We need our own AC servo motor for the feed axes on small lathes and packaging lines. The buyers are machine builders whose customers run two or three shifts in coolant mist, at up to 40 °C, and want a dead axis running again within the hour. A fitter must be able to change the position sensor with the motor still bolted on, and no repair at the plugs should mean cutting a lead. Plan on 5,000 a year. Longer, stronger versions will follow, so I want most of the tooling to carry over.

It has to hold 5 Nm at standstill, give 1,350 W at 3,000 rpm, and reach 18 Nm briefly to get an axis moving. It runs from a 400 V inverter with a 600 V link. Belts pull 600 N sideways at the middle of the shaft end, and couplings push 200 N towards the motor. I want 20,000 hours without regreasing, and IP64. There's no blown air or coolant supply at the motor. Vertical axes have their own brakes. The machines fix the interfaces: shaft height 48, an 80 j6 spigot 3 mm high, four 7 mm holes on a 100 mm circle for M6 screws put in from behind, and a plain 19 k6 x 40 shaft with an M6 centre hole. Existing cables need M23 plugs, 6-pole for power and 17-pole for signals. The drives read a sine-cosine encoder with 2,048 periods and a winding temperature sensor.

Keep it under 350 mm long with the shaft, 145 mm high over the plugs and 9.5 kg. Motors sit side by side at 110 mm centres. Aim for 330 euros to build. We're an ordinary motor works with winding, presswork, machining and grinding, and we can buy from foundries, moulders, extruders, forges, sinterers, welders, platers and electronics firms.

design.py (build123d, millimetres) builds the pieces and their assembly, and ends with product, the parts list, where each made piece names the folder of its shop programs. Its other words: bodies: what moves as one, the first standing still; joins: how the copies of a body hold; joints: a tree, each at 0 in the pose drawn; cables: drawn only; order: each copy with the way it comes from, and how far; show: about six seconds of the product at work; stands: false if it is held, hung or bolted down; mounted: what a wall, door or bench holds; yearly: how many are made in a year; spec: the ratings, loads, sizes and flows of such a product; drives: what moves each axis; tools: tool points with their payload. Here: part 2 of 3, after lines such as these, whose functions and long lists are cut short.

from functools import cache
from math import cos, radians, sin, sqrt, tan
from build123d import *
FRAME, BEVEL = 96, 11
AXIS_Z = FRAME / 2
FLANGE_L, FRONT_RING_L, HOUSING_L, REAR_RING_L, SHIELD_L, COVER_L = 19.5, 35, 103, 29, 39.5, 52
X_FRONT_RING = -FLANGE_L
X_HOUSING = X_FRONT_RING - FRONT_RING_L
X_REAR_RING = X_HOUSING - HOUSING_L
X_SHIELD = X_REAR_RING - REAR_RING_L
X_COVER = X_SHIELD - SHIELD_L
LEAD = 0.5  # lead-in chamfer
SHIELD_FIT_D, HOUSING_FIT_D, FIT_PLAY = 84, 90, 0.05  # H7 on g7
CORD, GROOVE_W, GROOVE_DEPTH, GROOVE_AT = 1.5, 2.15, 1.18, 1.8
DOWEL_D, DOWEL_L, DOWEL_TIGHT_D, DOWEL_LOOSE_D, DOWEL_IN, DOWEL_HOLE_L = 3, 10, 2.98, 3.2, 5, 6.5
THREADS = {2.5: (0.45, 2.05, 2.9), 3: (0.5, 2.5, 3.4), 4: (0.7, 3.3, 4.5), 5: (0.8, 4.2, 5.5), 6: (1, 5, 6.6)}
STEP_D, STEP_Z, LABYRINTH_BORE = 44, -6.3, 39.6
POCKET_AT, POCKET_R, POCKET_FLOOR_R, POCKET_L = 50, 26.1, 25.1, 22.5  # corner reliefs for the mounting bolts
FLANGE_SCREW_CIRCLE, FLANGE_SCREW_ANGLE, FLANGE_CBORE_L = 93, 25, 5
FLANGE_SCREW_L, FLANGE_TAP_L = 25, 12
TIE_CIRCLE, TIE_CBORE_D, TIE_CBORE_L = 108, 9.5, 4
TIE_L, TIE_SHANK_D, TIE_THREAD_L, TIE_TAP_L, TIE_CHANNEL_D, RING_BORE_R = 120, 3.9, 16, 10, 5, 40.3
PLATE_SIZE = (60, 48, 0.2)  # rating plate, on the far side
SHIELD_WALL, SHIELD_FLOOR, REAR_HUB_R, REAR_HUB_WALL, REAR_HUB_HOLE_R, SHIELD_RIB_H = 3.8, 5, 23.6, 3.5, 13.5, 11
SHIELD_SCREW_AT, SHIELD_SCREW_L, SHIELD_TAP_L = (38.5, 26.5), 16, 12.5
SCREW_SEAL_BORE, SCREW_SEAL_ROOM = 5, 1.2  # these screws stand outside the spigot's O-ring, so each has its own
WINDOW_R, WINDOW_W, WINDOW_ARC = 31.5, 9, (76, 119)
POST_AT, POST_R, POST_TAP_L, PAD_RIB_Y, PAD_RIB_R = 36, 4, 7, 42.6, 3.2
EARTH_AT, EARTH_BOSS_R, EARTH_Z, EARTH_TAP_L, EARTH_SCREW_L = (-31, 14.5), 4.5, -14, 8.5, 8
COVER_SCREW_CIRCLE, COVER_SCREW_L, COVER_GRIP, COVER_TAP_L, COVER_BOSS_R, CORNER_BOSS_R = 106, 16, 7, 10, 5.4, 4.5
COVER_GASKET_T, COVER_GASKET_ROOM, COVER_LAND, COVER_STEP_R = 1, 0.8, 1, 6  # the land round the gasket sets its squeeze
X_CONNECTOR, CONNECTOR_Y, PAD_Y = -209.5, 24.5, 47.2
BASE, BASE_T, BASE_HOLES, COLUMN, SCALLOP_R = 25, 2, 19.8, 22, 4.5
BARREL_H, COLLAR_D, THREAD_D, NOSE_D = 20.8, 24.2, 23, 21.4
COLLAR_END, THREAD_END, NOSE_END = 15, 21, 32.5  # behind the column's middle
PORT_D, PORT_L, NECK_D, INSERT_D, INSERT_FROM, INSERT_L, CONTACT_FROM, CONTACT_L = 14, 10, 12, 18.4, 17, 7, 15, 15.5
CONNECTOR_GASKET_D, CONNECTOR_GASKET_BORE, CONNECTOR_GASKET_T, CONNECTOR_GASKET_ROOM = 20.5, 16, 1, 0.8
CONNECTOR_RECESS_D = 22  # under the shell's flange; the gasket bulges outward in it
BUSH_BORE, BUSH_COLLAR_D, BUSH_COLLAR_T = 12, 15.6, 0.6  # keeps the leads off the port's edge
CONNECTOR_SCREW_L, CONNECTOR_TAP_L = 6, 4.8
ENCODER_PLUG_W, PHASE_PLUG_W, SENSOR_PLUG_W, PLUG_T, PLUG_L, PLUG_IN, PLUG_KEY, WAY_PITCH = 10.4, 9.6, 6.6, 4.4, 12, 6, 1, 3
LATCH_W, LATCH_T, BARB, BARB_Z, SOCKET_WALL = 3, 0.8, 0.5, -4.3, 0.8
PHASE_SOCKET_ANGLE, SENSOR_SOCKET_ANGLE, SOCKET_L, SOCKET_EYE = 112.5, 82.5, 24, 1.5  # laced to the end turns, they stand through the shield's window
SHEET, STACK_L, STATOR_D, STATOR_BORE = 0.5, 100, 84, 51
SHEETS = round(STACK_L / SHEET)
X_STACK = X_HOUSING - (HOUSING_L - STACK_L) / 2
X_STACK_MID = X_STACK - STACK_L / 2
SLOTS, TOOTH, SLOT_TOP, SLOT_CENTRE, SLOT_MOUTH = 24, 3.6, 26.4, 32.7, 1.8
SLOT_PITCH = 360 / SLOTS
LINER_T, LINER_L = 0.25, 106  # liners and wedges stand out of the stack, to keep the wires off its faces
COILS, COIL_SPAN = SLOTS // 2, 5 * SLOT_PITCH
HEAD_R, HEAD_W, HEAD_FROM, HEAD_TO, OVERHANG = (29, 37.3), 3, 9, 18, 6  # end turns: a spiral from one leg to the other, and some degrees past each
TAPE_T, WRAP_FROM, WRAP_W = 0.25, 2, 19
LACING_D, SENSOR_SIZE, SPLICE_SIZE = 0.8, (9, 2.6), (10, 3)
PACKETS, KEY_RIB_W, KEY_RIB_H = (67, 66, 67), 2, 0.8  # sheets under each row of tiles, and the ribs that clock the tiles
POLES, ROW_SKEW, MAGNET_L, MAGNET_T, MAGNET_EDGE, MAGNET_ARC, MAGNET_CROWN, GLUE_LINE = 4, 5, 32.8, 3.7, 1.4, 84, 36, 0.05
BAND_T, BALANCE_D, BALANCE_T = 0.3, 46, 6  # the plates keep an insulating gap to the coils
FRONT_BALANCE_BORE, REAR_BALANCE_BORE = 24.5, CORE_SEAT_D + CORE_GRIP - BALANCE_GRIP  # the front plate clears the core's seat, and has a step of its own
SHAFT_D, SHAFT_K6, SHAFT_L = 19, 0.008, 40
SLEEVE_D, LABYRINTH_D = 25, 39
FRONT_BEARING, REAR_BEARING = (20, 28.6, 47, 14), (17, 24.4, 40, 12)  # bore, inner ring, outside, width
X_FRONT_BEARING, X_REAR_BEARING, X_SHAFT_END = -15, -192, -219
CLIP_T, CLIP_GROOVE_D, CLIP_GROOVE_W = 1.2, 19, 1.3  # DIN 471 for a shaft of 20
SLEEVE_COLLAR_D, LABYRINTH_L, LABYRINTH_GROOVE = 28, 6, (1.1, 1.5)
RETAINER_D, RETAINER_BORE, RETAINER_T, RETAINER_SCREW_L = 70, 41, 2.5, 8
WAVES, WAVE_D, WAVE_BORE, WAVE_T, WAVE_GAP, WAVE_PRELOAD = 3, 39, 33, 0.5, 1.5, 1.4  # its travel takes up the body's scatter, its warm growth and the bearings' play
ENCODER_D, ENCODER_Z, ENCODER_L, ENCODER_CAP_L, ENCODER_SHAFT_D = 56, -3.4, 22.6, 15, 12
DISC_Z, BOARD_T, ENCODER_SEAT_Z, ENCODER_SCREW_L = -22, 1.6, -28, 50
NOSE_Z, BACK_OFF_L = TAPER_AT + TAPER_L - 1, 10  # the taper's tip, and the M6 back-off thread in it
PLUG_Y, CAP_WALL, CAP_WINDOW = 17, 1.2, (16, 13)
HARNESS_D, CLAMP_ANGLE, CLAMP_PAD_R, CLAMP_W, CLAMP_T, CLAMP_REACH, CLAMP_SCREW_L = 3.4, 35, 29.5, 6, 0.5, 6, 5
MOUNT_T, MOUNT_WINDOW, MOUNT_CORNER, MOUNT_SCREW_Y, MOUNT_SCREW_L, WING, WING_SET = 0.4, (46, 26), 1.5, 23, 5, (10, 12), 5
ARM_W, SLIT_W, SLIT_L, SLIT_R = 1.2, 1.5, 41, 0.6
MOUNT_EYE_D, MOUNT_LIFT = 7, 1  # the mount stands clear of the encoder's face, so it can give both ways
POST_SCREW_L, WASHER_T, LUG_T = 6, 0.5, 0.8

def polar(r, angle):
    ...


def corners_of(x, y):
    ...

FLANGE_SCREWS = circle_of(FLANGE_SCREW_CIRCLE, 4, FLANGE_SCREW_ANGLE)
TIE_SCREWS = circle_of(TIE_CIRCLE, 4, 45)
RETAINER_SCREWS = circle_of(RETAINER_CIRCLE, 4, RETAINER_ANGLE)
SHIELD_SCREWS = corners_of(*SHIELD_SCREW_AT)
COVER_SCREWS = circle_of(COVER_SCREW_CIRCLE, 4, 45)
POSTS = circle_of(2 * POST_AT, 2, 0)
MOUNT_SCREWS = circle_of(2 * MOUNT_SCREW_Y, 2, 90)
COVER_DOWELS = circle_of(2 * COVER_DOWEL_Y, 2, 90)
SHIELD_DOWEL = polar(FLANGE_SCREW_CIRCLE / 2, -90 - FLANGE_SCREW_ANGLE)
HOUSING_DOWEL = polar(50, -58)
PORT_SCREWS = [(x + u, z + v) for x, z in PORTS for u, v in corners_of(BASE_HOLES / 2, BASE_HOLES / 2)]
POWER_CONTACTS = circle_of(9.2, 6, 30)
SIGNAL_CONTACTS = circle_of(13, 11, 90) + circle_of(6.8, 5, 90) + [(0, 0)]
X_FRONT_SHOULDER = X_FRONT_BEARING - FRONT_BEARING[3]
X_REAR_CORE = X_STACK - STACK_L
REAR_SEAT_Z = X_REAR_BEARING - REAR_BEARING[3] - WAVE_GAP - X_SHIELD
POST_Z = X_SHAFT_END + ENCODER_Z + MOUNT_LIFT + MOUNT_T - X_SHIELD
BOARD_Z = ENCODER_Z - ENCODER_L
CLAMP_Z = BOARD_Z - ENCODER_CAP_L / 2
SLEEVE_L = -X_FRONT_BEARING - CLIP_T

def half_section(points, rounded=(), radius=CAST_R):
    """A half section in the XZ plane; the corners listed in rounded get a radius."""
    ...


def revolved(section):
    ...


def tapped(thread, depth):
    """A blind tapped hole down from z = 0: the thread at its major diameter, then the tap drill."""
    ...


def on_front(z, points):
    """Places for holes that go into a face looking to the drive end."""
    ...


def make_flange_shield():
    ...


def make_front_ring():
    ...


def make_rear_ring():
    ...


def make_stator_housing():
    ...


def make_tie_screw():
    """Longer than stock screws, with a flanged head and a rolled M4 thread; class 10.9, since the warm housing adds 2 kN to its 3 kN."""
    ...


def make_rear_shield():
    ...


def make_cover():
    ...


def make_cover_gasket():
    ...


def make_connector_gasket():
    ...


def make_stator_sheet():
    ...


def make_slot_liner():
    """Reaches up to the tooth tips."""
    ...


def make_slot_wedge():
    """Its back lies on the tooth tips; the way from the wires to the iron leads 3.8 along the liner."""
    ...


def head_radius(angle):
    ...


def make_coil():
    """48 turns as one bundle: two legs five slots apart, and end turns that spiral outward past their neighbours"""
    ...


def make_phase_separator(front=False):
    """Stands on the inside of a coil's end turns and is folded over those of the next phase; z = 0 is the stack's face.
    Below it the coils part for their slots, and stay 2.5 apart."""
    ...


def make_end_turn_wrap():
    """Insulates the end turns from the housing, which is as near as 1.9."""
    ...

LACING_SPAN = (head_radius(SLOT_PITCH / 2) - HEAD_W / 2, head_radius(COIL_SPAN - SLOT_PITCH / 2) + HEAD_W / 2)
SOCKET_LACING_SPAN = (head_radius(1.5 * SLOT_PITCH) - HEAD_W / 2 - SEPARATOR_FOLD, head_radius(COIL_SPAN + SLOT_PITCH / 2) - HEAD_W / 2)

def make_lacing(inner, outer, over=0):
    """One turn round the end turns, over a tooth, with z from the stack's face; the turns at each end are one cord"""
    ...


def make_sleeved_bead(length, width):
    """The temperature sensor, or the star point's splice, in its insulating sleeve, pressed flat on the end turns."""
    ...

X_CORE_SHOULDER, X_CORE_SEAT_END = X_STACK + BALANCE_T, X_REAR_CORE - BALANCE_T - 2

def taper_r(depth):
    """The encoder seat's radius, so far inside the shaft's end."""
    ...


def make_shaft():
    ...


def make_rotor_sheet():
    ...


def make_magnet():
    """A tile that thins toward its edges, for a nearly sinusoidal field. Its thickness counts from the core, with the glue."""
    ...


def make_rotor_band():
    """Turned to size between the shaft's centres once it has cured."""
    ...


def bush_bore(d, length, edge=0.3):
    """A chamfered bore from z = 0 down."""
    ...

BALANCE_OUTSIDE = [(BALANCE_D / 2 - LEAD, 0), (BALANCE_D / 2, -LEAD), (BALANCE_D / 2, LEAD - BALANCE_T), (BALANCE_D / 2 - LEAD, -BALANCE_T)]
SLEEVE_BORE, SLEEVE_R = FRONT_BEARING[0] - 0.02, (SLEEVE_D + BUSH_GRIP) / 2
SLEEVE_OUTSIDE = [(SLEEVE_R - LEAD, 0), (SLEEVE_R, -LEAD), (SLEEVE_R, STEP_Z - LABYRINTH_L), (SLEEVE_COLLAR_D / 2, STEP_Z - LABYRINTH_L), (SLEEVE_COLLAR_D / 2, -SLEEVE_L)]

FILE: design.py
LABYRINTH_OUTSIDE = [(LABYRINTH_D / 2 - 0.3, 0), (LABYRINTH_D / 2, -0.3), (LABYRINTH_D / 2, 0.3 - LABYRINTH_L), (LABYRINTH_D / 2 - 0.3, -LABYRINTH_L)]
LABYRINTH_GROOVES = [-LABYRINTH_L * k / 3 for k in (1, 2)]


def make_balancing_plate(bore):
    with BuildPart() as plate:
        revolve(half_section(BALANCE_OUTSIDE + bush_bore(bore, BALANCE_T)[::-1]), Axis.Z)
    return plate.part


def make_shaft_sleeve():
    with BuildPart() as sleeve:
        revolve(half_section(SLEEVE_OUTSIDE + bush_bore(SLEEVE_BORE, SLEEVE_L)[::-1]), Axis.Z)
    return sleeve.part


def make_labyrinth_ring():
    r, (width, depth) = LABYRINTH_D / 2, LABYRINTH_GROOVE
    with BuildPart() as ring:
        revolve(half_section(LABYRINTH_OUTSIDE + bush_bore(SLEEVE_D, LABYRINTH_L)[::-1]), Axis.Z)
        with BuildSketch(Plane.XZ), Locations(*[(r, z) for z in LABYRINTH_GROOVES]):
            Rectangle(2 * depth, width)
        revolve(axis=Axis.Z, mode=Mode.SUBTRACT)
    return ring.part


def make_bearing_retainer():
    with BuildPart() as retainer:
        with BuildSketch():
            Circle(RETAINER_D / 2)
            Circle(RETAINER_BORE / 2, mode=Mode.SUBTRACT)
            with Locations(*RETAINER_SCREWS):
                Circle(THREADS[3][2] / 2, mode=Mode.SUBTRACT)
        extrude(amount=RETAINER_T)
    return retainer.part


# ---- Plugs and sockets: z = 0 is the socket's floor, the plug comes from -z, and its latch lies toward +y
def plug_section(width):
    """Two bevelled corners key it."""
    with BuildSketch() as section:
        Rectangle(width, PLUG_T)
        chamfer(section.vertices().group_by(Axis.Y)[0], PLUG_KEY)
    return section.sketch


def make_plug(width):
    """A thumb on the latch's tail rocks its hook off the socket's barb."""
    wall, root = PLUG_T / 2 + SOCKET_WALL, -PLUG_IN - 1.5
    under, over = wall + BARB + 0.1, wall + BARB + 0.1 + LATCH_T
    with BuildPart() as plug:
        extrude(plug_section(width), amount=PLUG_L, dir=(0, 0, -1))
        with BuildSketch(Plane.YZ):
            Polygon((0, root), (0, root - LATCH_T), (under, root - LATCH_T), (under, -PLUG_L), (over, -PLUG_L), (over, BARB_Z + 2), (under, BARB_Z + 2),
                    (wall, BARB_Z + 0.6), (wall, BARB_Z), (under, BARB_Z), (under, root), align=None)
        extrude(amount=LATCH_W / 2, both=True)
    return plug.part


def socket(width, length):
    wall = PLUG_T / 2 + SOCKET_WALL
    with BuildPart() as shroud:
        with BuildSketch(Plane.XY.offset(-PLUG_IN)):
            Rectangle(width + 2 * SOCKET_WALL, 2 * wall)
        extrude(amount=length)
        extrude(plug_section(width), amount=PLUG_IN, dir=(0, 0, -1), mode=Mode.SUBTRACT)
        with BuildSketch(Plane.YZ):
            Polygon((wall, -PLUG_IN), (wall + BARB, BARB_Z - 0.5), (wall + BARB, BARB_Z), (wall, BARB_Z), align=None)
        extrude(amount=LATCH_W / 2, both=True)
    return shroud.part


def make_stator_socket(width):
    """Takes the winding's leads from the side; the lacing runs through an eye in its foot."""
    with BuildPart() as tower:
        add(socket(width, SOCKET_L))
        with Locations((0, 0, SOCKET_L - PLUG_IN - SOCKET_EYE)):
            Box(LACING_D + 0.2, 2 * PLUG_T, LACING_D + 0.2, align=(Align.CENTER, Align.CENTER, Align.MAX), mode=Mode.SUBTRACT)
    return tower.part


# ---- Encoder and its mount
def make_encoder_mount():
    """A slit leaf: the shield holds two slotted wings, which set the zero, and the encoder two eyes. Each hangs on a pair of narrow arms
    from the stiff frame between them. The wings' arms bend one way and the eyes' the other, while torque only pulls along them.
    It gives sideways at 100 to 150 N/mm, so 0.05 of run-out and play put 8 N on the encoder; axially at 2 N/mm; it twists at 2600 Nm/rad."""
    slit_in = (ARM_W + SLIT_W) / 2
    with BuildPart() as mount:
        with BuildSketch() as blank:
            Rectangle(2 * POST_AT + ARM_W, 2 * MOUNT_SCREW_Y + ARM_W)
            chamfer(blank.vertices(), MOUNT_CORNER)
            for r, angle, (across, along) in ((POST_AT, 0, WING), (MOUNT_SCREW_Y, 90, (MOUNT_EYE_D, MOUNT_EYE_D))):
                with PolarLocations(r - slit_in, 2, angle):
                    Rectangle(SLIT_W, SLIT_L, mode=Mode.SUBTRACT)
                with PolarLocations(r - ARM_W / 2, 2, angle):
                    Rectangle((across - ARM_W) / 2 + SLIT_W, along + 2 * SLIT_W, align=(Align.MAX, Align.CENTER), mode=Mode.SUBTRACT)
                with PolarLocations(r, 2, angle):
                    Rectangle(across, along)
            fillet(blank.vertices(), SLIT_R)
            SlotOverall(*MOUNT_WINDOW, mode=Mode.SUBTRACT)
            with Locations(*MOUNT_SCREWS):
                Circle(THREADS[2.5][2] / 2, mode=Mode.SUBTRACT)
            with Locations(*POSTS):
                SlotCenterToCenter(WING_SET, THREADS[3][2], rotation=90, mode=Mode.SUBTRACT)
        extrude(amount=MOUNT_T)
    return mount.part


def make_encoder_case():
    r, bore = ENCODER_D / 2, ENCODER_SHAFT_D / 2 + 0.05
    with BuildPart() as case:
        revolve(half_section([(bore, ENCODER_Z), (r - LEAD, ENCODER_Z), (r, ENCODER_Z - LEAD), (r, BOARD_Z), (r - 3, BOARD_Z), (r - 3, DISC_Z + 2.2), (bore, DISC_Z + 2.2)]), Axis.Z)
        with on_front(ENCODER_Z + MOUNT_LIFT, MOUNT_SCREWS):
            Cylinder(MOUNT_EYE_D / 2, MOUNT_LIFT, align=(Align.CENTER, Align.CENTER, Align.MAX))
            add(tapped(2.5, MOUNT_SCREW_L + 1), mode=Mode.SUBTRACT)
    return case.part


def make_encoder_shaft():
    """To free the taper, an M5 set screw takes the central screw's place in the motor's shaft, and an M6 screw in the back-off thread jacks against it.
    That thread is cored 5.1, so the M5 screw passes through it."""
    r, bore, thread_z = ENCODER_SHAFT_D / 2, THREADS[6][2] / 2, NOSE_Z - BACK_OFF_L
    with BuildPart() as shaft:
        revolve(half_section([(bore, thread_z), (3, thread_z), (3, NOSE_Z), (taper_r(NOSE_Z), NOSE_Z), (taper_r(-1.5), -1.5), (r + 1.5, -1.5), (r + 1.5, ENCODER_Z + 0.2), (r, ENCODER_Z + 0.2),
                              (r, DISC_Z + 2), (r + 5, DISC_Z + 2), (r + 5, DISC_Z), (r, DISC_Z), (r, ENCODER_SEAT_Z), (bore, ENCODER_SEAT_Z)]), Axis.Z)
    return shaft.part


def make_encoder_disc():
    with BuildPart() as disc:
        with BuildSketch(Plane.XY.offset(DISC_Z)):
            Circle(ENCODER_D / 2 - 5)
            Circle(ENCODER_SHAFT_D / 2, mode=Mode.SUBTRACT)
        extrude(amount=-1)
    return disc.part


def make_encoder_board():
    """The scanning board, with its detector toward the disc, and amplifiers and the keyed socket behind."""
    with BuildPart() as board:
        with BuildSketch(Plane.XY.offset(BOARD_Z)):
            Circle(ENCODER_D / 2 - 1.5)
            Circle(ENCODER_SHAFT_D / 2 + 2, mode=Mode.SUBTRACT)
        extrude(amount=-BOARD_T)
        with BuildSketch(Plane.XY.offset(BOARD_Z)), Locations((0, -18)):
            Rectangle(9, 8)
        extrude(amount=2.4)
        back = Plane.XY.offset(BOARD_Z - BOARD_T)
        with BuildSketch(back), PolarLocations(17, 5, 160, 275):
            Rectangle(6, 8)
        extrude(amount=-1.5)
        with Locations((0, PLUG_Y, BOARD_Z - BOARD_T)):
            add(socket(ENCODER_PLUG_W, PLUG_IN))
    return board.part


# The pad for the harness's clamp, with z pointing outward and y round the cap
CLAMP_PAD = Location(Plane((*polar(CLAMP_PAD_R, CLAMP_ANGLE), CLAMP_Z), x_dir=(0, 0, -1), z_dir=(*polar(1, CLAMP_ANGLE), 0)))


def make_encoder_cap():
    r, end = ENCODER_D / 2, BOARD_Z - ENCODER_CAP_L
    with BuildPart() as cap:
        revolve(half_section([(r - CAP_WALL, BOARD_Z), (r, BOARD_Z), (r, end), (5.5, end), (5.5, end + CAP_WALL), (r - CAP_WALL, end + CAP_WALL)], [2], 1), Axis.Z)
        with Locations((0, PLUG_Y + 1, end)):
            Box(*CAP_WINDOW, 4, mode=Mode.SUBTRACT)
        with Locations(CLAMP_PAD):
            Cylinder(CLAMP_W / 2, CLAMP_SCREW_L + 1, align=(Align.CENTER, Align.CENTER, Align.MAX))
            Hole(2.5 / 2, CLAMP_SCREW_L + 1)
    return cap.part


def make_harness_clamp():
    """A P-clip on the harness's bared screen: it takes the pull off the plug, and bonds the screen to the encoder."""
    r = HARNESS_D / 2 + CLAMP_T
    with BuildPart() as clamp:
        with BuildSketch(Plane.YZ):
            with Locations((CLAMP_REACH, 0)):
                Rectangle(CLAMP_REACH + CLAMP_W / 2, 2 * CLAMP_T, align=(Align.MAX, Align.MIN))
            with Locations((CLAMP_REACH, r)):
                Circle(r)
                Circle(HARNESS_D / 2, mode=Mode.SUBTRACT)
        extrude(amount=CLAMP_W / 2, both=True)
        Hole(THREADS[2.5][2] / 2)
    return clamp.part


# ---- Receptacles: the shell stands on z = 0 with its mouth toward -x; the parts in the mouth have z along the motor
def make_connector_shell():
    mouth = Plane.YZ.offset(0).shift_origin((0, 0, BARREL_H))
    screws = corners_of(BASE_HOLES / 2, BASE_HOLES / 2)
    with BuildPart() as shell:
        with BuildSketch() as column:
            Rectangle(COLUMN, COLUMN)
            with Locations(*screws):
                Circle(SCALLOP_R, mode=Mode.SUBTRACT)
            fillet(column.vertices(), 1.2)
        extrude(amount=BARREL_H + COLLAR_D / 2 - 0.2)
        chamfer(shell.edges().group_by(Axis.Z)[-1], 0.5)
        barrel = [(0, -1), (COLUMN / 2 - 0.2, -1), (COLUMN / 2 - 0.2, -BASE_HOLES / 2), (COLLAR_D / 2, -BASE_HOLES / 2 - 1), (COLLAR_D / 2, LEAD - COLLAR_END),
                  (THREAD_D / 2 - 0.7, -COLLAR_END - 0.4), (THREAD_D / 2 - 0.7, -COLLAR_END - 1.5), (THREAD_D / 2, -COLLAR_END - 2), (THREAD_D / 2, LEAD - THREAD_END),
                  (THREAD_D / 2 - LEAD, -THREAD_END), (0, -THREAD_END)]
        with Locations(mouth):
            add(revolved(half_section(barrel)))
        with BuildSketch(), Locations(*screws):  # a driver reaches each screw past the barrel
            Circle(3)
        extrude(amount=40, mode=Mode.SUBTRACT)
        with BuildSketch():
            RectangleRounded(BASE, BASE, 2.6)
            with Locations(*screws):
                Circle(THREADS[2.5][2] / 2, mode=Mode.SUBTRACT)
        extrude(amount=BASE_T)
        Cylinder(CONNECTOR_RECESS_D / 2, 2 * CONNECTOR_GASKET_ROOM, mode=Mode.SUBTRACT)
        Cylinder(PORT_D / 2, 2 * (BARREL_H + NECK_D / 2 + 1), mode=Mode.SUBTRACT)
        with Locations(mouth):
            add(revolved(half_section([(0, 0), (NECK_D / 2, 0), (NECK_D / 2, 1.5 - CONTACT_FROM), (INSERT_D / 2 - 1, 1.5 - CONTACT_FROM), (INSERT_D / 2 - 1, -INSERT_FROM),
                                       (INSERT_D / 2, -INSERT_FROM), (INSERT_D / 2, -THREAD_END), (0, -THREAD_END)])), mode=Mode.SUBTRACT)
    return shell.part


def make_port_bush():
    r, bore = PORT_D / 2, BUSH_BORE / 2
    with BuildPart() as bush:
        revolve(half_section([(bore, BUSH_COLLAR_T), (BUSH_COLLAR_D / 2, BUSH_COLLAR_T), (BUSH_COLLAR_D / 2, 0), (r, 0), (r, 1 + LEAD - PORT_L), (r - LEAD, 1 - PORT_L), (bore, 1 - PORT_L)]), Axis.Z)
    return bush.part


def make_connector_barrel():
    with BuildPart() as barrel:
        revolve(half_section([(INSERT_D / 2, -THREAD_END), (NOSE_D / 2, -THREAD_END), (NOSE_D / 2, -NOSE_END), (INSERT_D / 2, -NOSE_END)], [2], 1), Axis.Z)
        with Locations((0, INSERT_D / 2, 4 - NOSE_END)):
            Box(2, 1.6, 6)  # key
    return barrel.part


def make_connector_insert(contacts, d):
    with BuildPart() as insert:
        with BuildSketch(Plane.XY.offset(-INSERT_FROM)):
            Circle(INSERT_D / 2)
            with Locations(*contacts):
                Circle(d / 2, mode=Mode.SUBTRACT)
        extrude(amount=-INSERT_L)
    return insert.part


def make_contact(d):
    with BuildPart() as contact:
        with BuildSketch(Plane.XY.offset(-CONTACT_FROM)):
            Circle(d / 2)
        extrude(amount=-CONTACT_L)
        chamfer(contact.edges().group_by(Axis.Z)[0], d / 4)
    return contact.part


# ---- Standard parts
def make_cap_screw(d, length):
    """ISO 4762."""
    head, key = {3: (5.5, 2.5), 4: (7, 3), 5: (8.5, 4)}[d]
    with BuildPart() as screw:
        revolve(half_section([(0, d), (head / 2 - d / 10, d), (head / 2, d * 0.9), (head / 2, 0), (d / 2, 0), (d / 2, d * 0.12 - length), (d * 0.38, -length), (0, -length)]), Axis.Z)
        with BuildSketch(Plane.XY.offset(d)):
            RegularPolygon(key / 2, 6, major_radius=False)
        extrude(amount=-0.55 * d, mode=Mode.SUBTRACT)
    return screw.part


def make_pan_screw(d, length):
    """ISO 7045."""
    head, height = {2.5: (5, 2.1), 4: (8, 3.1)}[d]
    with BuildPart() as screw:
        revolve(half_section([(0, height), (head / 2, height), (head / 2, 0), (d / 2, 0), (d / 2, d * 0.12 - length), (d * 0.38, -length), (0, -length)], [1], height / 2), Axis.Z)
        with BuildSketch(Plane.XY.offset(height)):
            Rectangle(d, d / 4)
            Rectangle(d / 4, d)
        extrude(amount=-0.6 * height, mode=Mode.SUBTRACT)
    return screw.part


def make_washer(bore, outside):
    """ISO 7089, or DIN 137 pressed flat."""
    with BuildPart() as washer:
        with BuildSketch():
            Circle(outside / 2)
            Circle(bore / 2, mode=Mode.SUBTRACT)
        extrude(amount=WASHER_T)
    return washer.part


def raceway(r, width):
    return [(r, width / 2 + 2), (r - 1, width / 2 + 1), (r - 1, width / 2 - 1), (r, width / 2 - 2)]


def make_bearing_inner(bore, land, outside, width):
    with BuildPart() as ring:
        revolve(half_section([(bore / 2, 0), (bore / 2, width), (land / 2, width), *raceway(land / 2, width), (land / 2, 0)]), Axis.Z)
    return ring.part


def make_bearing_outer(bore, land, outside, width):
    """The outer ring with its seals and its row of balls, which runs in the inner ring's raceway"""
    r, lip = outside / 2, land / 2 + 0.1
    with BuildPart() as ring:
        revolve(half_section([(lip, width), *raceway(lip, width), (lip, 0), (r - 0.3, 0), (r, 0.3), (r, width - 0.3), (r - 0.3, width)]), Axis.Z)
    return ring.part


def make_dowel():
    with BuildPart() as dowel:
        Cylinder(DOWEL_D / 2, DOWEL_L, align=(Align.CENTER, Align.CENTER, Align.MIN))
        chamfer(dowel.edges().filter_by(GeomType.CIRCLE), 0.3)
    return dowel.part


def make_o_ring(bore):
    with BuildPart() as ring:
        Torus((bore + CORD) / 2, CORD / 2)
    return ring.part


def make_circlip():
    """DIN 471, 20 x 1.2."""
    with BuildPart() as clip:
        with BuildSketch():
            with Locations((0, -0.6)):
                Circle(CLIP_GROOVE_D / 2 + 2)
            with Locations((-2.9, 11.1), (2.9, 11.1)):
                Circle(2.2)
                Circle(1, mode=Mode.SUBTRACT)
            Circle(CLIP_GROOVE_D / 2, mode=Mode.SUBTRACT)
            with Locations((0, 11)):
                Rectangle(1.8, 6, mode=Mode.SUBTRACT)
        extrude(amount=CLIP_T)
    return clip.part


def make_wave_washer():
    """At its free height, which is more than the gap that it sits in."""
    rise, steps = WAVE_GAP + WAVE_PRELOAD - WAVE_T, 12
    with BuildPart() as washer:
        for wave in range(WAVES):
            for k in range(steps + 1):
                angle = 360 * (wave + k / steps) / WAVES
                with BuildSketch(Plane.XZ.rotated((0, 0, angle))), Locations(((WAVE_D + WAVE_BORE) / 4, (WAVE_GAP - rise * cos(radians(WAVES * angle))) / 2)):
                    Rectangle((WAVE_D - WAVE_BORE) / 2, WAVE_T)
            loft()
    return washer.part


LUG_REACH = 12


def make_earth_lug():
    with BuildPart() as lug:
        with BuildSketch():
            Circle(4)
            with Locations((LUG_REACH / 2, 0)):
                Rectangle(LUG_REACH, 3.6)
            Circle(2.15, mode=Mode.SUBTRACT)
        extrude(amount=LUG_T)
        with BuildSketch(Plane.YZ.offset(LUG_REACH)), Locations((0, 1.9)):  # crimp barrel
            Circle(1.7)
        extrude(amount=-5)
    return lug.part


def make_rating_plate():
    with BuildPart() as plate:
        with BuildSketch():
            RectangleRounded(*PLATE_SIZE[:2], 2)
        extrude(amount=PLATE_SIZE[2])
    return plate.part


# ---- Places
def at(x, point=(0, 0), turn=0):
    """On the station x, with the piece's z toward the drive end."""
    return Location(Plane((x, point[0], AXIS_Z + point[1]), x_dir=(0, 1, 0), z_dir=(1, 0, 0))) * Rot(0, 0, turn)


def behind(x, point=(0, 0), turn=0):
    """The same, with the piece's z toward the rear."""
    return at(x, point, turn) * Rot(180, 0, 0)


def on_pad(y, z=0, x=X_CONNECTOR):
    return Location((x, y, AXIS_Z + PAD_Y + z))


def in_mouth(y, point=(0, 0)):
    return at(X_CONNECTOR, (y + point[0], PAD_Y + BARREL_H + point[1]))


def world(x, point=(0, 0)):
    return [x, point[0], AXIS_Z + point[1]]


POWER_Y, SIGNAL_Y = -CONNECTOR_Y, CONNECTOR_Y
O_RING_AT = GROOVE_AT + GROOVE_W / 2
X_HEADS = X_REAR_CORE - HEAD_TO  # the back of the rear end turns
X_FOLDS = X_HEADS - TAPE_T  # and of the separators that are folded over them
X_SOCKETS = X_FOLDS - SOCKET_L + PLUG_IN
X_POSTS = X_SHIELD + POST_Z
X_PLUG = X_SHAFT_END + BOARD_Z - BOARD_T
SENSOR_ANGLE, STAR_ANGLE, BEAD_R, LUG_ANGLE = 52.5, 22.5, 33, 65
ROWS = [(sum(PACKETS[:row]), count, (row - 1) * ROW_SKEW) for row, count in enumerate(PACKETS)]  # first sheet, sheets, turn
MAGNETS = [(X_STACK - (first + count / 2) * SHEET, 360 * pole / POLES + turn, pole % 2) for first, count, turn in ROWS for pole in range(POLES)]
COIL_ANGLES = [2 * k * SLOT_PITCH for k in range(COILS)]


def in_window(angle):
    return at(X_SOCKETS, polar(WINDOW_R, angle), angle - 90)


if __name__ == "__main__":
    stator_sheet, rotor_sheet, liner, wedge, coil, lacing = make_stator_sheet(), make_rotor_sheet(), make_slot_liner(), make_slot_wedge(), make_coil(), make_lacing(*LACING_SPAN)
    magnet, dowel, shell, barrel, gasket = make_magnet(), make_dowel(), make_connector_shell(), make_connector_barrel(), make_connector_gasket()
    shield_ring, housing_ring, screw_ring = make_o_ring(SHIELD_FIT_D - 2 * CORD), make_o_ring(HOUSING_FIT_D - 2 * CORD), make_o_ring(SCREW_SEAL_BORE)
    flange_screw, shield_screw, cover_screw = (make_cap_screw(4, length) for length in (FLANGE_SCREW_L, SHIELD_SCREW_L, COVER_SCREW_L))
    retainer_screw, post_screw, washer = make_cap_screw(3, RETAINER_SCREW_L), make_cap_screw(3, POST_SCREW_L), make_washer(3.2, 7)
    connector_screw, mount_screw = make_pan_screw(2.5, CONNECTOR_SCREW_L), make_pan_screw(2.5, MOUNT_SCREW_L)
    power_contact, signal_contact, tie_screw, port_bush = make_contact(2), make_contact(1), make_tie_screw(), make_port_bush()
    separator, front_separator, wrap = make_phase_separator(), make_phase_separator(front=True), make_end_turn_wrap()
    socket_lacing = make_lacing(*SOCKET_LACING_SPAN, SOCKET_EYE)
    assembly = Compound(children=[
        at(X_HOUSING) * make_stator_housing(),  # Stator housing-1
        at(0) * make_flange_shield(),  # Flange shield-1
        at(X_FRONT_RING) * make_front_ring(),  # Front end ring-1
        at(X_REAR_RING) * make_rear_ring(),  # Rear end ring-1
        at(X_SHIELD) * make_rear_shield(),  # Rear shield-1
        at(X_COVER) * make_cover(),  # Encoder cover-1
        at(X_COVER - (COVER_GASKET_T + COVER_GASKET_ROOM) / 2) * make_cover_gasket(),  # Cover gasket-1
        *[at(x) * shield_ring for x in (X_FRONT_RING - O_RING_AT, X_SHIELD + O_RING_AT)],  # Shield O-ring
        *[at(x) * housing_ring for x in (X_HOUSING + O_RING_AT, X_REAR_RING - O_RING_AT)],  # Housing O-ring
        *[at(X_SHIELD - SCREW_SEAL_ROOM / 2, p) * screw_ring for p in SHIELD_SCREWS],  # Screw O-ring
        *[at(x - DOWEL_IN, p) * dowel for x, p in ((X_FRONT_RING, SHIELD_DOWEL), (X_HOUSING, HOUSING_DOWEL), (X_REAR_RING, HOUSING_DOWEL), (X_SHIELD, SHIELD_DOWEL))],  # Dowel
        *[at(X_SHIELD - SHIELD_L - DOWEL_IN, p) * dowel for p in COVER_DOWELS],  # Dowel
        *[at(-FLANGE_CBORE_L, p) * flange_screw for p in FLANGE_SCREWS],  # Flange screw
        *[at(X_FRONT_RING - POCKET_L - TIE_CBORE_L, p) * tie_screw for p in TIE_SCREWS],  # Tie screw
        *[behind(X_SHIELD - SHIELD_FLOOR, p) * shield_screw for p in SHIELD_SCREWS],  # Shield screw
        *[behind(X_COVER - COVER_GRIP, p) * cover_screw for p in COVER_SCREWS],  # Cover screw
        Location(Plane(world(X_STACK_MID, (FRAME / 2, 0)), x_dir=(1, 0, 0), z_dir=(0, 1, 0))) * make_rating_plate(),  # Rating plate-1
        *[at(X_STACK - (k + 1) * SHEET) * stator_sheet for k in range(SHEETS)],  # Stator sheet
        *[at(X_STACK_MID, turn=k * SLOT_PITCH) * liner for k in range(SLOTS)],  # Slot liner

        *[at(X_STACK_MID, turn=k * SLOT_PITCH) * wedge for k in range(SLOTS)],  # Slot wedge
        *[at(X_STACK_MID, turn=angle) * coil for angle in COIL_ANGLES],  # Coil
        *[at(X_REAR_CORE, turn=angle) * separator for angle in COIL_ANGLES],  # Phase separator
        *[at(X_STACK, turn=angle) * front_separator for angle in COIL_ANGLES],  # Front phase separator
        *[end(x, turn=angle + SLOT_PITCH / 2) * lacing for end, x in ((at, X_STACK), (behind, X_REAR_CORE)) for angle in COIL_ANGLES],  # Lacing
        *[at(X_STACK_MID + way * (STACK_L / 2 + WRAP_FROM + WRAP_W / 2)) * wrap for way in (1, -1)],  # End turn wrap
        at(X_FOLDS, polar(BEAD_R, SENSOR_ANGLE), SENSOR_ANGLE) * make_sleeved_bead(*SENSOR_SIZE),  # Temperature sensor-1
        at(X_FOLDS, polar(BEAD_R, STAR_ANGLE), STAR_ANGLE) * make_sleeved_bead(*SPLICE_SIZE),  # Star splice-1
        in_window(PHASE_SOCKET_ANGLE) * make_stator_socket(PHASE_PLUG_W),  # Phase socket-1
        in_window(SENSOR_SOCKET_ANGLE) * make_stator_socket(SENSOR_PLUG_W),  # Sensor socket-1
        *[behind(X_REAR_CORE, turn=angle) * socket_lacing for angle in (PHASE_SOCKET_ANGLE, SENSOR_SOCKET_ANGLE)],  # Socket lacing
        in_window(PHASE_SOCKET_ANGLE) * make_plug(PHASE_PLUG_W),  # Phase plug-1
        in_window(SENSOR_SOCKET_ANGLE) * make_plug(SENSOR_PLUG_W),  # Sensor plug-1
        at(0) * make_shaft(),  # Shaft-1
        *[at(X_STACK - (first + k + 1) * SHEET, turn=turn) * rotor_sheet for first, count, turn in ROWS for k in range(count)],  # Rotor sheet
        at(X_CORE_SHOULDER) * make_balancing_plate(FRONT_BALANCE_BORE),  # Balancing plate-1
        at(X_REAR_CORE) * make_balancing_plate(REAR_BALANCE_BORE),  # Rear balancing plate-1
        *[at(x, turn=angle) * magnet for x, angle, south in MAGNETS if not south],  # North magnet
        *[at(x, turn=angle) * magnet for x, angle, south in MAGNETS if south],  # South magnet
        at(X_STACK_MID) * make_rotor_band(),  # Rotor band-1
        at(X_FRONT_SHOULDER) * make_bearing_inner(*FRONT_BEARING),  # Front bearing inner-1
        at(X_FRONT_SHOULDER) * make_bearing_outer(*FRONT_BEARING),  # Front bearing outer-1
        at(X_REAR_BEARING - REAR_BEARING[3]) * make_bearing_inner(*REAR_BEARING),  # Rear bearing inner-1
        at(X_REAR_BEARING - REAR_BEARING[3]) * make_bearing_outer(*REAR_BEARING),  # Rear bearing outer-1
        at(X_FRONT_SHOULDER - RETAINER_T) * make_bearing_retainer(),  # Bearing retainer-1
        *[behind(X_FRONT_SHOULDER - RETAINER_T, p) * retainer_screw for p in RETAINER_SCREWS],  # Retainer screw
        at(X_FRONT_BEARING) * make_circlip(),  # Circlip-1
        at(0) * make_shaft_sleeve(),  # Shaft sleeve-1
        at(STEP_Z) * make_labyrinth_ring(),  # Labyrinth ring-1
        at(X_SHIELD + REAR_SEAT_Z) * make_wave_washer(),  # Wave washer-1
        at(X_SHAFT_END) * make_encoder_case(),  # Encoder case-1
        at(X_SHAFT_END) * make_encoder_shaft(),  # Encoder shaft-1
        at(X_SHAFT_END) * make_encoder_disc(),  # Encoder disc-1
        at(X_SHAFT_END) * make_encoder_board(),  # Encoder board-1
        at(X_SHAFT_END) * make_encoder_cap(),  # Encoder cap-1
        at(X_PLUG, (0, PLUG_Y)) * make_plug(ENCODER_PLUG_W),  # Encoder plug-1
        at(X_SHAFT_END) * CLAMP_PAD * make_harness_clamp(),  # Harness clamp-1
        at(X_SHAFT_END) * CLAMP_PAD * Pos(0, 0, 2 * CLAMP_T) * make_pan_screw(2.5, CLAMP_SCREW_L),  # Clamp screw-1
        behind(X_SHAFT_END + ENCODER_SEAT_Z) * make_cap_screw(5, ENCODER_SCREW_L),  # Encoder screw-1
        at(X_POSTS - MOUNT_T) * make_encoder_mount(),  # Encoder mount-1
        *[at(X_POSTS, p) * mount_screw for p in MOUNT_SCREWS],  # Mount screw
        *[behind(X_POSTS - MOUNT_T, p) * washer for p in POSTS],  # Wing washer
        *[behind(X_POSTS - MOUNT_T - WASHER_T, p) * post_screw for p in POSTS],  # Wing screw
        behind(X_SHIELD + EARTH_Z, EARTH_AT, LUG_ANGLE) * make_earth_lug(),  # Earth lug-1
        behind(X_SHIELD + EARTH_Z - LUG_T, EARTH_AT) * make_washer(4.3, 9),  # Earth washer-1
        behind(X_SHIELD + EARTH_Z - LUG_T - WASHER_T, EARTH_AT) * make_pan_screw(4, EARTH_SCREW_L),  # Earth screw-1
        *[on_pad(y) * port_bush for y in (POWER_Y, SIGNAL_Y)],  # Port bush
        *[on_pad(y, (CONNECTOR_GASKET_ROOM - CONNECTOR_GASKET_T) / 2) * gasket for y in (POWER_Y, SIGNAL_Y)],  # Connector gasket
        on_pad(POWER_Y) * shell,  # Power connector shell-1
        in_mouth(POWER_Y) * barrel,  # Power connector barrel-1
        in_mouth(POWER_Y) * make_connector_insert(POWER_CONTACTS, 2),  # Power connector insert-1
        *[in_mouth(POWER_Y, p) * power_contact for p in POWER_CONTACTS],  # Power contact
        on_pad(SIGNAL_Y) * shell,  # Signal connector shell-1
        in_mouth(SIGNAL_Y) * barrel,  # Signal connector barrel-1
        in_mouth(SIGNAL_Y) * make_connector_insert(SIGNAL_CONTACTS, 1),  # Signal connector insert-1
        *[in_mouth(SIGNAL_Y, p) * signal_contact for p in SIGNAL_CONTACTS],  # Signal contact
        *[on_pad(y, BASE_T, X_SHIELD + z) * connector_screw for y, z in PORT_SCREWS],  # Connector screw
    ])


# ---- The product
def copies(name, count, first=1):
    return [f"{name}-{k}" for k in range(first, first + count)]


FRONT, REAR, UP, DOWN = [1, 0, 0], [-1, 0, 0], [0, 0, 1], [0, 0, -1]


def put(names, way=None, travel=20, **more):
    step = {"put": [names] if isinstance(names, str) else names, **more}
    return {**step, "from": way, "travel": travel} if way else step


def made(folder, material, finish, **more):
    return {"folder": folder, "material": material, "finish": finish, **more}


def bought(name, material, finish, grams, **more):
    return {"bought": name, "material": material, "finish": finish, "grams": grams, **more}


def tap(d, points, z, way, depth):
    return [{"male": False, "d": d, "pitch": THREADS[d][0], "from": [*p, z], "to": [*p, z + way * depth]} for p in points]


def cable(d, finish, *points):
    """Through (x, (y, z above the axis), direction) on the frame."""
    return {"d": d, "finish": finish, "through": [["frame", world(x, p), list(way)] for x, p, way in points]}


GATHER = 0.65  # the leads lie closer in the elbow than on their contacts


def into_connector(y, contact):
    """Up through the pad, round the elbow and onto a contact; the lowest contacts take the inside of the bend."""
    u, v = contact
    x, side = X_CONNECTOR + GATHER * v, y + GATHER * u
    return [(x, (side, PAD_Y - 6), UP), (x, (side, PAD_Y + BARREL_H - 11), UP),
            (X_CONNECTOR - 10, (y + u, PAD_Y + BARREL_H + v), REAR), (X_CONNECTOR - CONTACT_FROM, (y + u, PAD_Y + BARREL_H + v), REAR)]


START, FINISH = 63, 77  # a coil's two ends leave its rear end turns at these angles, where no separator covers them
LINK_LIFTS, LEAD_LIFT, LOOP_BEND, LOOP_AT = (3.2, 4.2, 5.2), 6.5, 6.5, 20
PHASES = [(3, START), (4, FINISH), (5, START)]  # U, W and V: the first coil, and the end of it that takes the lead
PHASE_COLOURS = ("black", "blue", "red")


def coil_end(k, angle):
    return polar(head_radius(angle), 2 * k * SLOT_PITCH + angle)


def round_heads(r, angle, way, lift):
    return X_HEADS - lift, polar(r, angle), (0, *polar(way, angle + 90))


def over_heads(r, start, end, lift):
    """A run above the rear end turns from one angle to another, less the room for a bend at each end."""
    way = 1 if end > start else -1
    first, last = start + way * 1.8 * lift, end - way * 1.8 * lift
    steps = max(round(abs(last - first) / 25), 1)
    return [round_heads(r, first + (last - first) * k / steps, way, lift) for k in range(steps + 1)]


def socket_way(angle, across, outward=0):
    """A point of the socket at that angle: so far counter-clockwise from its middle, and so far outward."""
    return tuple(Vector(WINDOW_R + outward, across).rotate(Axis.Z, angle))[:2]


def phase_lead(n, colour):
    """From the phase's first coil into the side of the phase socket."""
    (k, end), outward = PHASES[n], 1.9 * (1 - n)
    side = (X_HEADS - LEAD_LIFT, socket_way(PHASE_SOCKET_ANGLE, PHASE_PLUG_W / 2 + SOCKET_WALL, outward), (0, *polar(-1, PHASE_SOCKET_ANGLE + 90)))
    run = over_heads(WINDOW_R + outward, 2 * k * SLOT_PITCH + end - 6, PHASE_SOCKET_ANGLE + 4, LEAD_LIFT)[:-1]
    return cable(1.8, f"{colour} rubber", (X_HEADS, coil_end(k, end), REAR), *run, side)


def sensor_lead(side):
    """From the sensor into the side of the sensor socket."""
    start = round_heads(BEAD_R + 0.6 * side, SENSOR_ANGLE + 7.5, 1, TAPE_T + SENSOR_SIZE[1] * 0.6)
    end = (X_FOLDS - 2.5, socket_way(SENSOR_SOCKET_ANGLE, -SENSOR_PLUG_W / 2 - SOCKET_WALL, 0.6 * side), (0, *polar(1, SENSOR_SOCKET_ANGLE + 90)))
    return cable(1, "white rubber", start, end)


def phase_links(k, end, lift):
    """Four coils in series from coil k, like end to like end since the poles alternate, and on to the star point."""
    links = []
    for coil in range(k, k + COILS - 3, 3):
        end = START + FINISH - end
        start = 2 * coil * SLOT_PITCH + end
        links.append([(X_HEADS, coil_end(coil, end), REAR), *over_heads(head_radius(end), start, start + 360 / POLES, lift), (X_HEADS, coil_end(coil + 3, end), FRONT)])
    last, end = k - 3, START + FINISH - end
    run = over_heads(head_radius(end), 2 * last * SLOT_PITCH + end, SENSOR_ANGLE - 2 * lift, lift)
    links.append([(X_HEADS, coil_end(last, end), REAR), *run, round_heads(BEAD_R, STAR_ANGLE + 8, -1, TAPE_T + SPLICE_SIZE[1] / 2)])
    return [cable(1, "yellow rubber", *points) for points in links]


def pigtail(d, colour, angle, across, layer, y, contact):
    """From a plug in the window, through a service loop that lets it be drawn, to a contact of the receptacle at y."""
    side, back = 1 if y > 0 else -1, X_SOCKETS - PLUG_L
    x, (u, v) = back - LOOP_BEND - 2 * layer, socket_way(angle, across)
    loop = [(x, (u, v - LOOP_BEND), DOWN), (x, (u, LOOP_AT), DOWN), (x, (u + side * LOOP_BEND, LOOP_AT - LOOP_BEND), (0, side, 0)), (x, (u + 2 * side * LOOP_BEND, LOOP_AT), UP)]
    return cable(d, f"{colour} rubber", (back, (u, v), REAR), *loop, *into_connector(y, contact))


def harness():
    """From the encoder's plug round to its clamp, and on to the signal receptacle; its 14 cores fan out to a contact each"""
    plug, held = Vector(0, PLUG_Y), Vector(CLAMP_PAD_R + CLAMP_T + HARNESS_D / 2, CLAMP_REACH).rotate(Axis.Z, CLAMP_ANGLE)
    back, span, clamp = X_PLUG - PLUG_L, held - plug, (held.X, held.Y)
    return cable(HARNESS_D, "grey rubber", (back, (0, PLUG_Y), REAR), (back - span.length / 2, tuple(plug + span / 2)[:2], (0, *tuple(span.normalized())[:2])), (back, clamp, FRONT),
                 (X_SHAFT_END + CLAMP_Z + CLAMP_W / 2, clamp, FRONT), (X_CONNECTOR - 13, (SIGNAL_Y, 28), FRONT), *into_connector(SIGNAL_Y, SIGNAL_CONTACTS[16]))


PAINT = "#4c5157 paint"  # anthracite
ENCODER = "incremental encoder, sin/cos 1 Vpp, 2048 lines, C and D tracks, 5 V 0.13 A, taper 1:10 with M6 back-off thread"
POWER = "M23 angled power receptacle, 6 contacts, 630 V 28 A"
SIGNAL = "M23 angled signal receptacle, 17 contacts, 60 V 3.6 A"
FRONT_BALLS, REAR_BALLS = (f"ball bearing {size}-2RS C3, FKM seals, greased for life with polyurea grease, 150 C" for size in (6204, 6203))
STATOR_SHEETS, ROTOR_SHEETS = copies("Stator sheet", SHEETS), copies("Rotor sheet", SHEETS)
ROTOR_PACKETS = [ROTOR_SHEETS[first:first + count] for first, count, turn in ROWS]
BALANCING_PLATES = ["Balancing plate-1", "Rear balancing plate-1"]
MAGNET_NAMES = [f"{'South' if south else 'North'} magnet-{k // 2 + 1}" for k, (x, angle, south) in enumerate(MAGNETS)]
POWER_PARTS = ["Power connector shell-1", "Power connector barrel-1", "Power connector insert-1", *copies("Power contact", len(POWER_CONTACTS))]
SIGNAL_PARTS = ["Signal connector shell-1", "Signal connector barrel-1", "Signal connector insert-1", *copies("Signal contact", len(SIGNAL_CONTACTS))]
LOCKED = [("Retainer screw", 4, "Flange shield-1"), ("Shield screw", 4, "Rear end ring-1"), ("Wing screw", 2, "Rear shield-1"),
          ("Mount screw", 2, "Encoder case-1"), ("Encoder screw", 1, "Shaft-1"), ("Connector screw", 8, "Rear shield-1"),
          ("Tie screw", 4, "Rear end ring-1"), ("Clamp screw", 1, "Encoder cap-1")]
ENCODER_PARTS = ["Encoder case-1", "Encoder shaft-1", "Encoder disc-1", "Encoder board-1", "Encoder cap-1"]

product = {
    "name": "AC servo motor, 5 Nm, 3000 rpm",
    "yearly": 5000,
    "pieces": {
        "Stator housing": made("stator_housing", "aluminium 6063-T6", PAINT),  # the body is sprayed once it is together, not piece by piece
        "Flange shield": made("flange_shield", "aluminium A356", "aluminium"),  # only the face is bare; the sides are sprayed with the body
        "Front end ring": made("front_ring", "aluminium A356", PAINT),
        "Rear end ring": made("rear_ring", "aluminium A356", PAINT, threads=tap(4, TIE_SCREWS, 0, -1, TIE_TAP_L) + tap(4, SHIELD_SCREWS, -REAR_RING_L, 1, SHIELD_TAP_L)),
        "Rear shield": made("rear_shield", "aluminium A356", PAINT),
        "Encoder cover": made("cover", "aluminium A380", PAINT),
        "Cover gasket": made("cover_gasket", "rubber FKM", "black rubber"),
        "Connector gasket": made("connector_gasket", "rubber FKM", "black rubber"),
        "Stator sheet": made("stator_sheet", "electrical steel M400-50A", "steel"),  # the strip comes annealed, and insulated on both sides with bonding varnish, 0.5 in all
        "Rotor sheet": made("rotor_sheet", "electrical steel M400-50A", "steel"),  # the same varnished strip
        "Slot liner": made("slot_liner", "PET", "#efe6c8 plastic", flexible=True),  # aramid and polyester laminate
        "Slot wedge": made("slot_wedge", "PET", "#efe6c8 plastic", flexible=True),  # the same class F laminate
        "Shaft": made("shaft", "steel C45", "steel"),
        "Balancing plate": made("balancing_plate", "brass C360", "brass"),
        "Rear balancing plate": made("rear_balancing_plate", "brass C360", "brass"),
        "Shaft sleeve": made("shaft_sleeve", "steel C45", "steel"),
        "Labyrinth ring": made("labyrinth_ring", "free-cutting steel 11SMnPb30", "zinc steel"),
        "Bearing retainer": made("bearing_retainer", "structural steel S355", "zinc steel"),
        "Encoder mount": made("encoder_mount", "stainless spring steel 301", "stainless steel"),
        "Coil": bought("enamelled copper wire 0.63 mm, class F, 48 turns", "copper", "copper", 45),  # wound by the maker, from bought wire
        "Phase separator": bought("aramid insulating tape 15 x 0.25, cut and folded for the rear", "paper", "#efe6c8 plastic", 0.13, flexible=True),
        "Front phase separator": bought("aramid insulating tape 15 x 0.25, cut and folded for the front", "paper", "#efe6c8 plastic", 0.13, flexible=True),
        "End turn wrap": bought("aramid insulating tape 19 x 0.25, cut to length", "paper", "#efe6c8 plastic", 1.1, flexible=True),
        "Lacing": bought("polyester lacing cord 0.8 mm", "fabric", "white plastic", 0.1),
        "Socket lacing": bought("polyester lacing cord 0.8 mm, a longer turn", "fabric", "white plastic", 0.1),
        "Phase socket": bought("keyed stator socket with lacing eye, 3 ways, 630 V 12 A, 180 C", "PPS", "black plastic", 2.5),
        "Phase plug": bought("keyed latching plug, 3 ways, 630 V 12 A, 150 C", "PA46", "black plastic", 1.2),
        "Sensor socket": bought("keyed stator socket with lacing eye, 2 ways, 250 V 3 A, 180 C", "PPS", "white plastic", 1.7),
        "Sensor plug": bought("keyed latching plug, 2 ways, 250 V 3 A, 150 C", "PA46", "white plastic", 0.8),
        "Temperature sensor": bought("silicon temperature sensor KTY84-130, 1000 ohm at 100 C, sleeved", "glass", "blue plastic", 0.15),
        "Star splice": bought("crimp splice 1.5 mm2 in a glass sleeve", "copper", "yellow plastic", 0.4),
        # all tiles are alike and are glued on unmagnetised; a four-pole yoke magnetises the banded rotor
        "North magnet": bought("NdFeB arc magnet N35EH, supplied unmagnetised, to be north outside", "neodymium", "nickel", 26.3),
        "South magnet": bought("NdFeB arc magnet N35EH, supplied unmagnetised, to be south outside", "neodymium", "nickel", 26.3),
        "Rotor band": bought("glass banding tape 0.1 mm with epoxy, three layers", "glass fibre", "#c9c48f plastic", 9),
        "Front bearing inner": bought(FRONT_BALLS, "bearing steel", "steel", 32),
        "Front bearing outer": bought(FRONT_BALLS, "bearing steel", "steel", 76),
        "Rear bearing inner": bought(REAR_BALLS, "bearing steel", "steel", 20),
        "Rear bearing outer": bought(REAR_BALLS, "bearing steel", "steel", 46),
        "Circlip": bought("circlip DIN 471 20x1.2", "spring steel", "blackened steel", 1.3, flexible=True),
        "Wave washer": bought("wave spring washer 33x39x0.5 for bearing 6203, three waves, free height 2.9, 66 N/mm", "spring steel", "blackened steel", 1.3, flexible=True),
        "Shield O-ring": {"bought": f"ORING {SHIELD_FIT_D - 2 * CORD:g}x{CORD}", "material": "rubber FKM"},
        "Housing O-ring": {"bought": f"ORING {HOUSING_FIT_D - 2 * CORD:g}x{CORD}", "material": "rubber FKM"},
        "Screw O-ring": {"bought": f"ORING {SCREW_SEAL_BORE}x{CORD}", "material": "rubber FKM"},
        "Dowel": {"bought": f"ISO2338 {DOWEL_D}x{DOWEL_L}"},
        "Flange screw": {"bought": f"ISO4762 M4x{FLANGE_SCREW_L}", "finish": "brass"},  # steel 8.8, zinc plated with yellow chromate
        "Tie screw": made("tie_screw", "bolt steel 23MnB4", PAINT, threads=[{"male": True, "d": 4, "pitch": THREADS[4][0], "from": [0, 0, TIE_THREAD_L - TIE_L], "to": [0, 0, -TIE_L]}]),
        "Shield screw": {"bought": f"ISO4762 M4x{SHIELD_SCREW_L}"},
        "Cover screw": {"bought": f"ISO4762 M4x{COVER_SCREW_L}"},
        "Retainer screw": {"bought": f"ISO4762 M3x{RETAINER_SCREW_L}"},
        "Encoder screw": {"bought": f"ISO4762 M5x{ENCODER_SCREW_L}"},  # draws the taper home, which carries the torque both ways
        "Wing screw": {"bought": f"ISO4762 M3x{POST_SCREW_L}"},
        "Wing washer": {"bought": "ISO7089 M3"},
        "Mount screw": {"bought": f"ISO7045 M2.5x{MOUNT_SCREW_L}"},
        "Connector screw": {"bought": f"ISO7045 M2.5x{CONNECTOR_SCREW_L}", "finish": PAINT},
        "Earth screw": {"bought": f"ISO7045 M4x{EARTH_SCREW_L}"},
        "Earth washer": {"bought": "DIN137 M4"},
        "Earth lug": bought("ring terminal M4, 1 mm2", "copper", "tin", 1),
        "Rating plate": bought("self-adhesive foil label 60x48", "PET", "aluminium", 0.8),
        "Encoder case": bought(ENCODER, "aluminium", "aluminium", 160, threads=tap(2.5, MOUNT_SCREWS, ENCODER_Z + MOUNT_LIFT, -1, MOUNT_SCREW_L + 1)),
        "Encoder shaft": bought(ENCODER, "stainless steel", "stainless steel", 28, threads=tap(6, [(0, 0)], NOSE_Z, -1, BACK_OFF_L)),
        "Encoder disc": bought(ENCODER, "glass", "clear", 4),
        "Encoder board": bought(ENCODER, "FR4", "#1f5a36 plastic", 12),
        "Encoder cap": bought(ENCODER, "aluminium", "aluminium", 16, threads=[
            {"male": False, "d": 2.5, "pitch": THREADS[2.5][0], "from": [*polar(CLAMP_PAD_R, CLAMP_ANGLE), CLAMP_Z], "to": [*polar(CLAMP_PAD_R - CLAMP_SCREW_L - 1, CLAMP_ANGLE), CLAMP_Z]}]),
        "Encoder plug": bought("keyed latching plug, 14 ways in two rows, 1.27 mm pitch", "PBT", "white plastic", 1),
        "Harness clamp": bought("P-clip for a 3.4 mm screened cable, 6 wide", "steel", "tin", 0.7),
        "Clamp screw": {"bought": f"ISO7045 M2.5x{CLAMP_SCREW_L}"},
        "Port bush": bought("collared cable bush for a 14 mm hole, heat-stabilised, 125 C", "PA66", "black plastic", 0.4),
        "Power connector shell": bought(POWER, "zinc", PAINT, 68),
        "Power connector barrel": bought(POWER, "brass", "nickel", 9),
        "Power connector insert": bought(POWER, "PBT", "orange plastic", 3),
        "Power contact": bought(POWER, "brass", "gold", 0.4),
        "Signal connector shell": bought(SIGNAL, "zinc", PAINT, 68),
        "Signal connector barrel": bought(SIGNAL, "brass", "nickel", 9),
        "Signal connector insert": bought(SIGNAL, "PBT", "green plastic", 3),
        "Signal contact": bought(SIGNAL, "brass", "gold", 0.1),
    },
    "bodies": {
        "frame": ["Stator housing-1"],
        "rotor": ["Shaft-1", *ROTOR_SHEETS, *BALANCING_PLATES, *MAGNET_NAMES, "Rotor band-1", "Front bearing inner-1", "Rear bearing inner-1",
                  "Circlip-1", "Shaft sleeve-1", "Labyrinth ring-1", "Encoder shaft-1", "Encoder disc-1", "Encoder screw-1"],
    },
    "joins": [
        *[[a, b, "glue"] for stack in (STATOR_SHEETS, *ROTOR_PACKETS) for a, b in zip(stack, stack[1:])],  # bonding varnish
        *[[sheet, "Stator housing-1", "press"] for sheet in STATOR_SHEETS],  # the housing is shrunk on
        *[[name, "Shaft-1", "press"] for name in (*ROTOR_SHEETS, *BALANCING_PLATES, "Front bearing inner-1", "Rear bearing inner-1", "Shaft sleeve-1")],
        ["Labyrinth ring-1", "Shaft sleeve-1", "press"],
        ["Circlip-1", "Shaft-1", "snap"],
        *[[name, ROTOR_PACKETS[k // POLES][PACKETS[0] // 2], "glue"] for k, name in enumerate(MAGNET_NAMES)],
        *[["Rotor band-1", name, "glue"] for name in MAGNET_NAMES],
        # the impregnating resin bonds liners, coils, wedges, tapes, sensor, splice and sockets
        *[[name, STATOR_SHEETS[SHEETS // 2], "glue"] for name in copies("Slot liner", SLOTS)],
        *[[f"Coil-{k + 1}", f"Slot liner-{(2 * k + side) % SLOTS + 1}", "glue"] for k in range(COILS) for side in (0, 5)],
        *[[f"Slot wedge-{(2 * k + side) % SLOTS + 1}", f"Coil-{k + 1}", "glue"] for k in range(COILS) for side in (0, 5)],
        *[[name, f"Coil-{k + 1}", "glue"] for piece in ("Phase separator", "Front phase separator") for k, name in enumerate(copies(piece, COILS))],
        *[[name, "Coil-1", "glue"] for name in copies("End turn wrap", 2)],
        *[[name, f"Coil-{k % COILS + 1}", "tie"] for k, name in enumerate(copies("Lacing", 2 * COILS))],
        ["Temperature sensor-1", "Phase separator-1", "glue"],
        ["Star splice-1", "Phase separator-12", "glue"],
        ["Phase socket-1", "Phase separator-3", "glue"],
        ["Sensor socket-1", "Phase separator-2", "glue"],
        ["Socket lacing-1", "Phase socket-1", "tie"],
        ["Socket lacing-2", "Sensor socket-1", "tie"],
        *[[f"Dowel-{k + 1}", piece, "press"] for k, piece in enumerate(["Front end ring-1"] * 2 + ["Rear end ring-1"] * 2 + ["Rear shield-1"] * 2)],
        *[[name, "Rear shield-1", "press"] for name in copies("Port bush", 2)],
        # thread lock, on the tie screws, the short screws and those that could fall into the motor or let the encoder's zero slip
        *[[name, host, "glue"] for screw, count, host in LOCKED for name in copies(screw, count)],
        ["Rating plate-1", "Stator housing-1", "glue"],
        ["Encoder plug-1", "Encoder board-1", "snap"],
        ["Phase plug-1", "Phase socket-1", "snap"],
        ["Sensor plug-1", "Sensor socket-1", "snap"],
    ],
    "joints": [{"name": "shaft", "type": "hinge", "on": "frame", "moves": "rotor", "at": world(X_FRONT_BEARING - FRONT_BEARING[3] / 2), "axis": FRONT}],
    # 192 turns a phase at 2.2 to 2.4 mWb a pole, warm to cold: about 109 V at 1000 rpm and 1.67 Nm/A, so 5 Nm at 3.0 A and 18 Nm at 11 A
    # The 5 Nm hold at stall, and fall to 4.3 Nm at 3000 rpm
    "drives": [{"joint": "shaft", "by": ["Coil-1", "North magnet-1"], "rated": 5, "peak": 18, "speed": 18000, "brake": False}],
    "tools": [{"on": "Shaft-1", "at": world(SHAFT_L / 2), "payload_kg": 61}],  # not a mass that it carries, but the 600 N side pull of a belt or gear
    # Motor rail: three phases from an inverter with a 600 V link, 3.0 A at stall and 11 A peak, on the power receptacle;
    #   its pigtail takes U, V and W of 0.75 mm2 to the phase plug, and earth to a lug on its own screw in the rear shield.
    #   From the phase socket three leads reach the coils, which meet at the star splice.
    # Encoder rail: 5 V, 0.13 A from the inverter, on the signal receptacle; the harness carries it, its sense pair and
    #   the pairs A, B, R, C and D through the clamp to the plug on the encoder's board.
    # Temperature sensor: 2 mA from the inverter's sensor input, by two leads from the signal receptacle to the sensor plug and socket.
    # There is no brake, fan or stop button: the inverter stops the motor and removes its torque.
    "cables": [
        *[phase_lead(n, colour) for n, colour in enumerate(PHASE_COLOURS)],
        *[link for (k, end), lift in zip(PHASES, LINK_LIFTS) for link in phase_links(k, end, lift)],
        *[pigtail(1.8, colour, PHASE_SOCKET_ANGLE, (1 - n) * WAY_PITCH, n, POWER_Y, POWER_CONTACTS[3 + n]) for n, colour in enumerate(PHASE_COLOURS)],
        cable(1.8, "#7fb51f rubber", (X_SHIELD + EARTH_Z - 1.9, tuple(Vector(EARTH_AT) + Vector(polar(LUG_REACH, LUG_ANGLE)))[:2], (0, *polar(1, LUG_ANGLE))), *into_connector(POWER_Y, POWER_CONTACTS[1])),
        *[sensor_lead(side) for side in (1, -1)],
        *[pigtail(1, "white", SENSOR_SOCKET_ANGLE, (n - 0.5) * WAY_PITCH, n, SIGNAL_Y, SIGNAL_CONTACTS[12 + n]) for n in (0, 1)],
        harness(),
    ],
    "order": [
        {"group": "stator", "steps": [
            put(STATOR_SHEETS[0]),
            *[put(sheet, REAR, 2) for sheet in STATOR_SHEETS[1:]],
            put(copies("Slot liner", SLOTS), REAR, LINER_L + 5),
            # one stroke of the inserter draws a coil and its wedges in together, and the end turns are formed afterwards
            put(copies("Slot wedge", SLOTS), REAR, LINER_L + 5),
            *[put(name, in_place="wound") for name in copies("Coil", COILS)],
            put(copies("Front phase separator", COILS), FRONT, 15),
            put(copies("Phase separator", COILS), REAR, 15),
            put(copies("Lacing", 2 * COILS), in_place="tied"),
            put(["Temperature sensor-1", "Star splice-1"], REAR, 10),
            put(["Phase socket-1", "Sensor socket-1"], REAR, 10),  # a gauge holds them in place until the resin has cured
            put(copies("Socket lacing", 2), in_place="tied"),
            put(copies("End turn wrap", 2), in_place="wound")]},
        put("Stator housing-1"),
        put("@stator", REAR, 135),  # the fixture keys on the stator's notch and the housing's dowel hole; the hot bore has 0.2 of play
        put("Housing O-ring-1", FRONT, 10),
        put("Housing O-ring-2", REAR, 25),
        {"group": "front ring", "steps": [put("Front end ring-1"), put("Dowel-1", FRONT), put("Dowel-2", REAR)]},
        {"group": "rear ring", "steps": [put("Rear end ring-1"), put("Dowel-3", FRONT), put("Dowel-4", REAR)]},
        put("@front ring", FRONT, 30),
        put("@rear ring", REAR, 30),
        put(copies("Tie screw", 4), FRONT, TIE_L + 30),
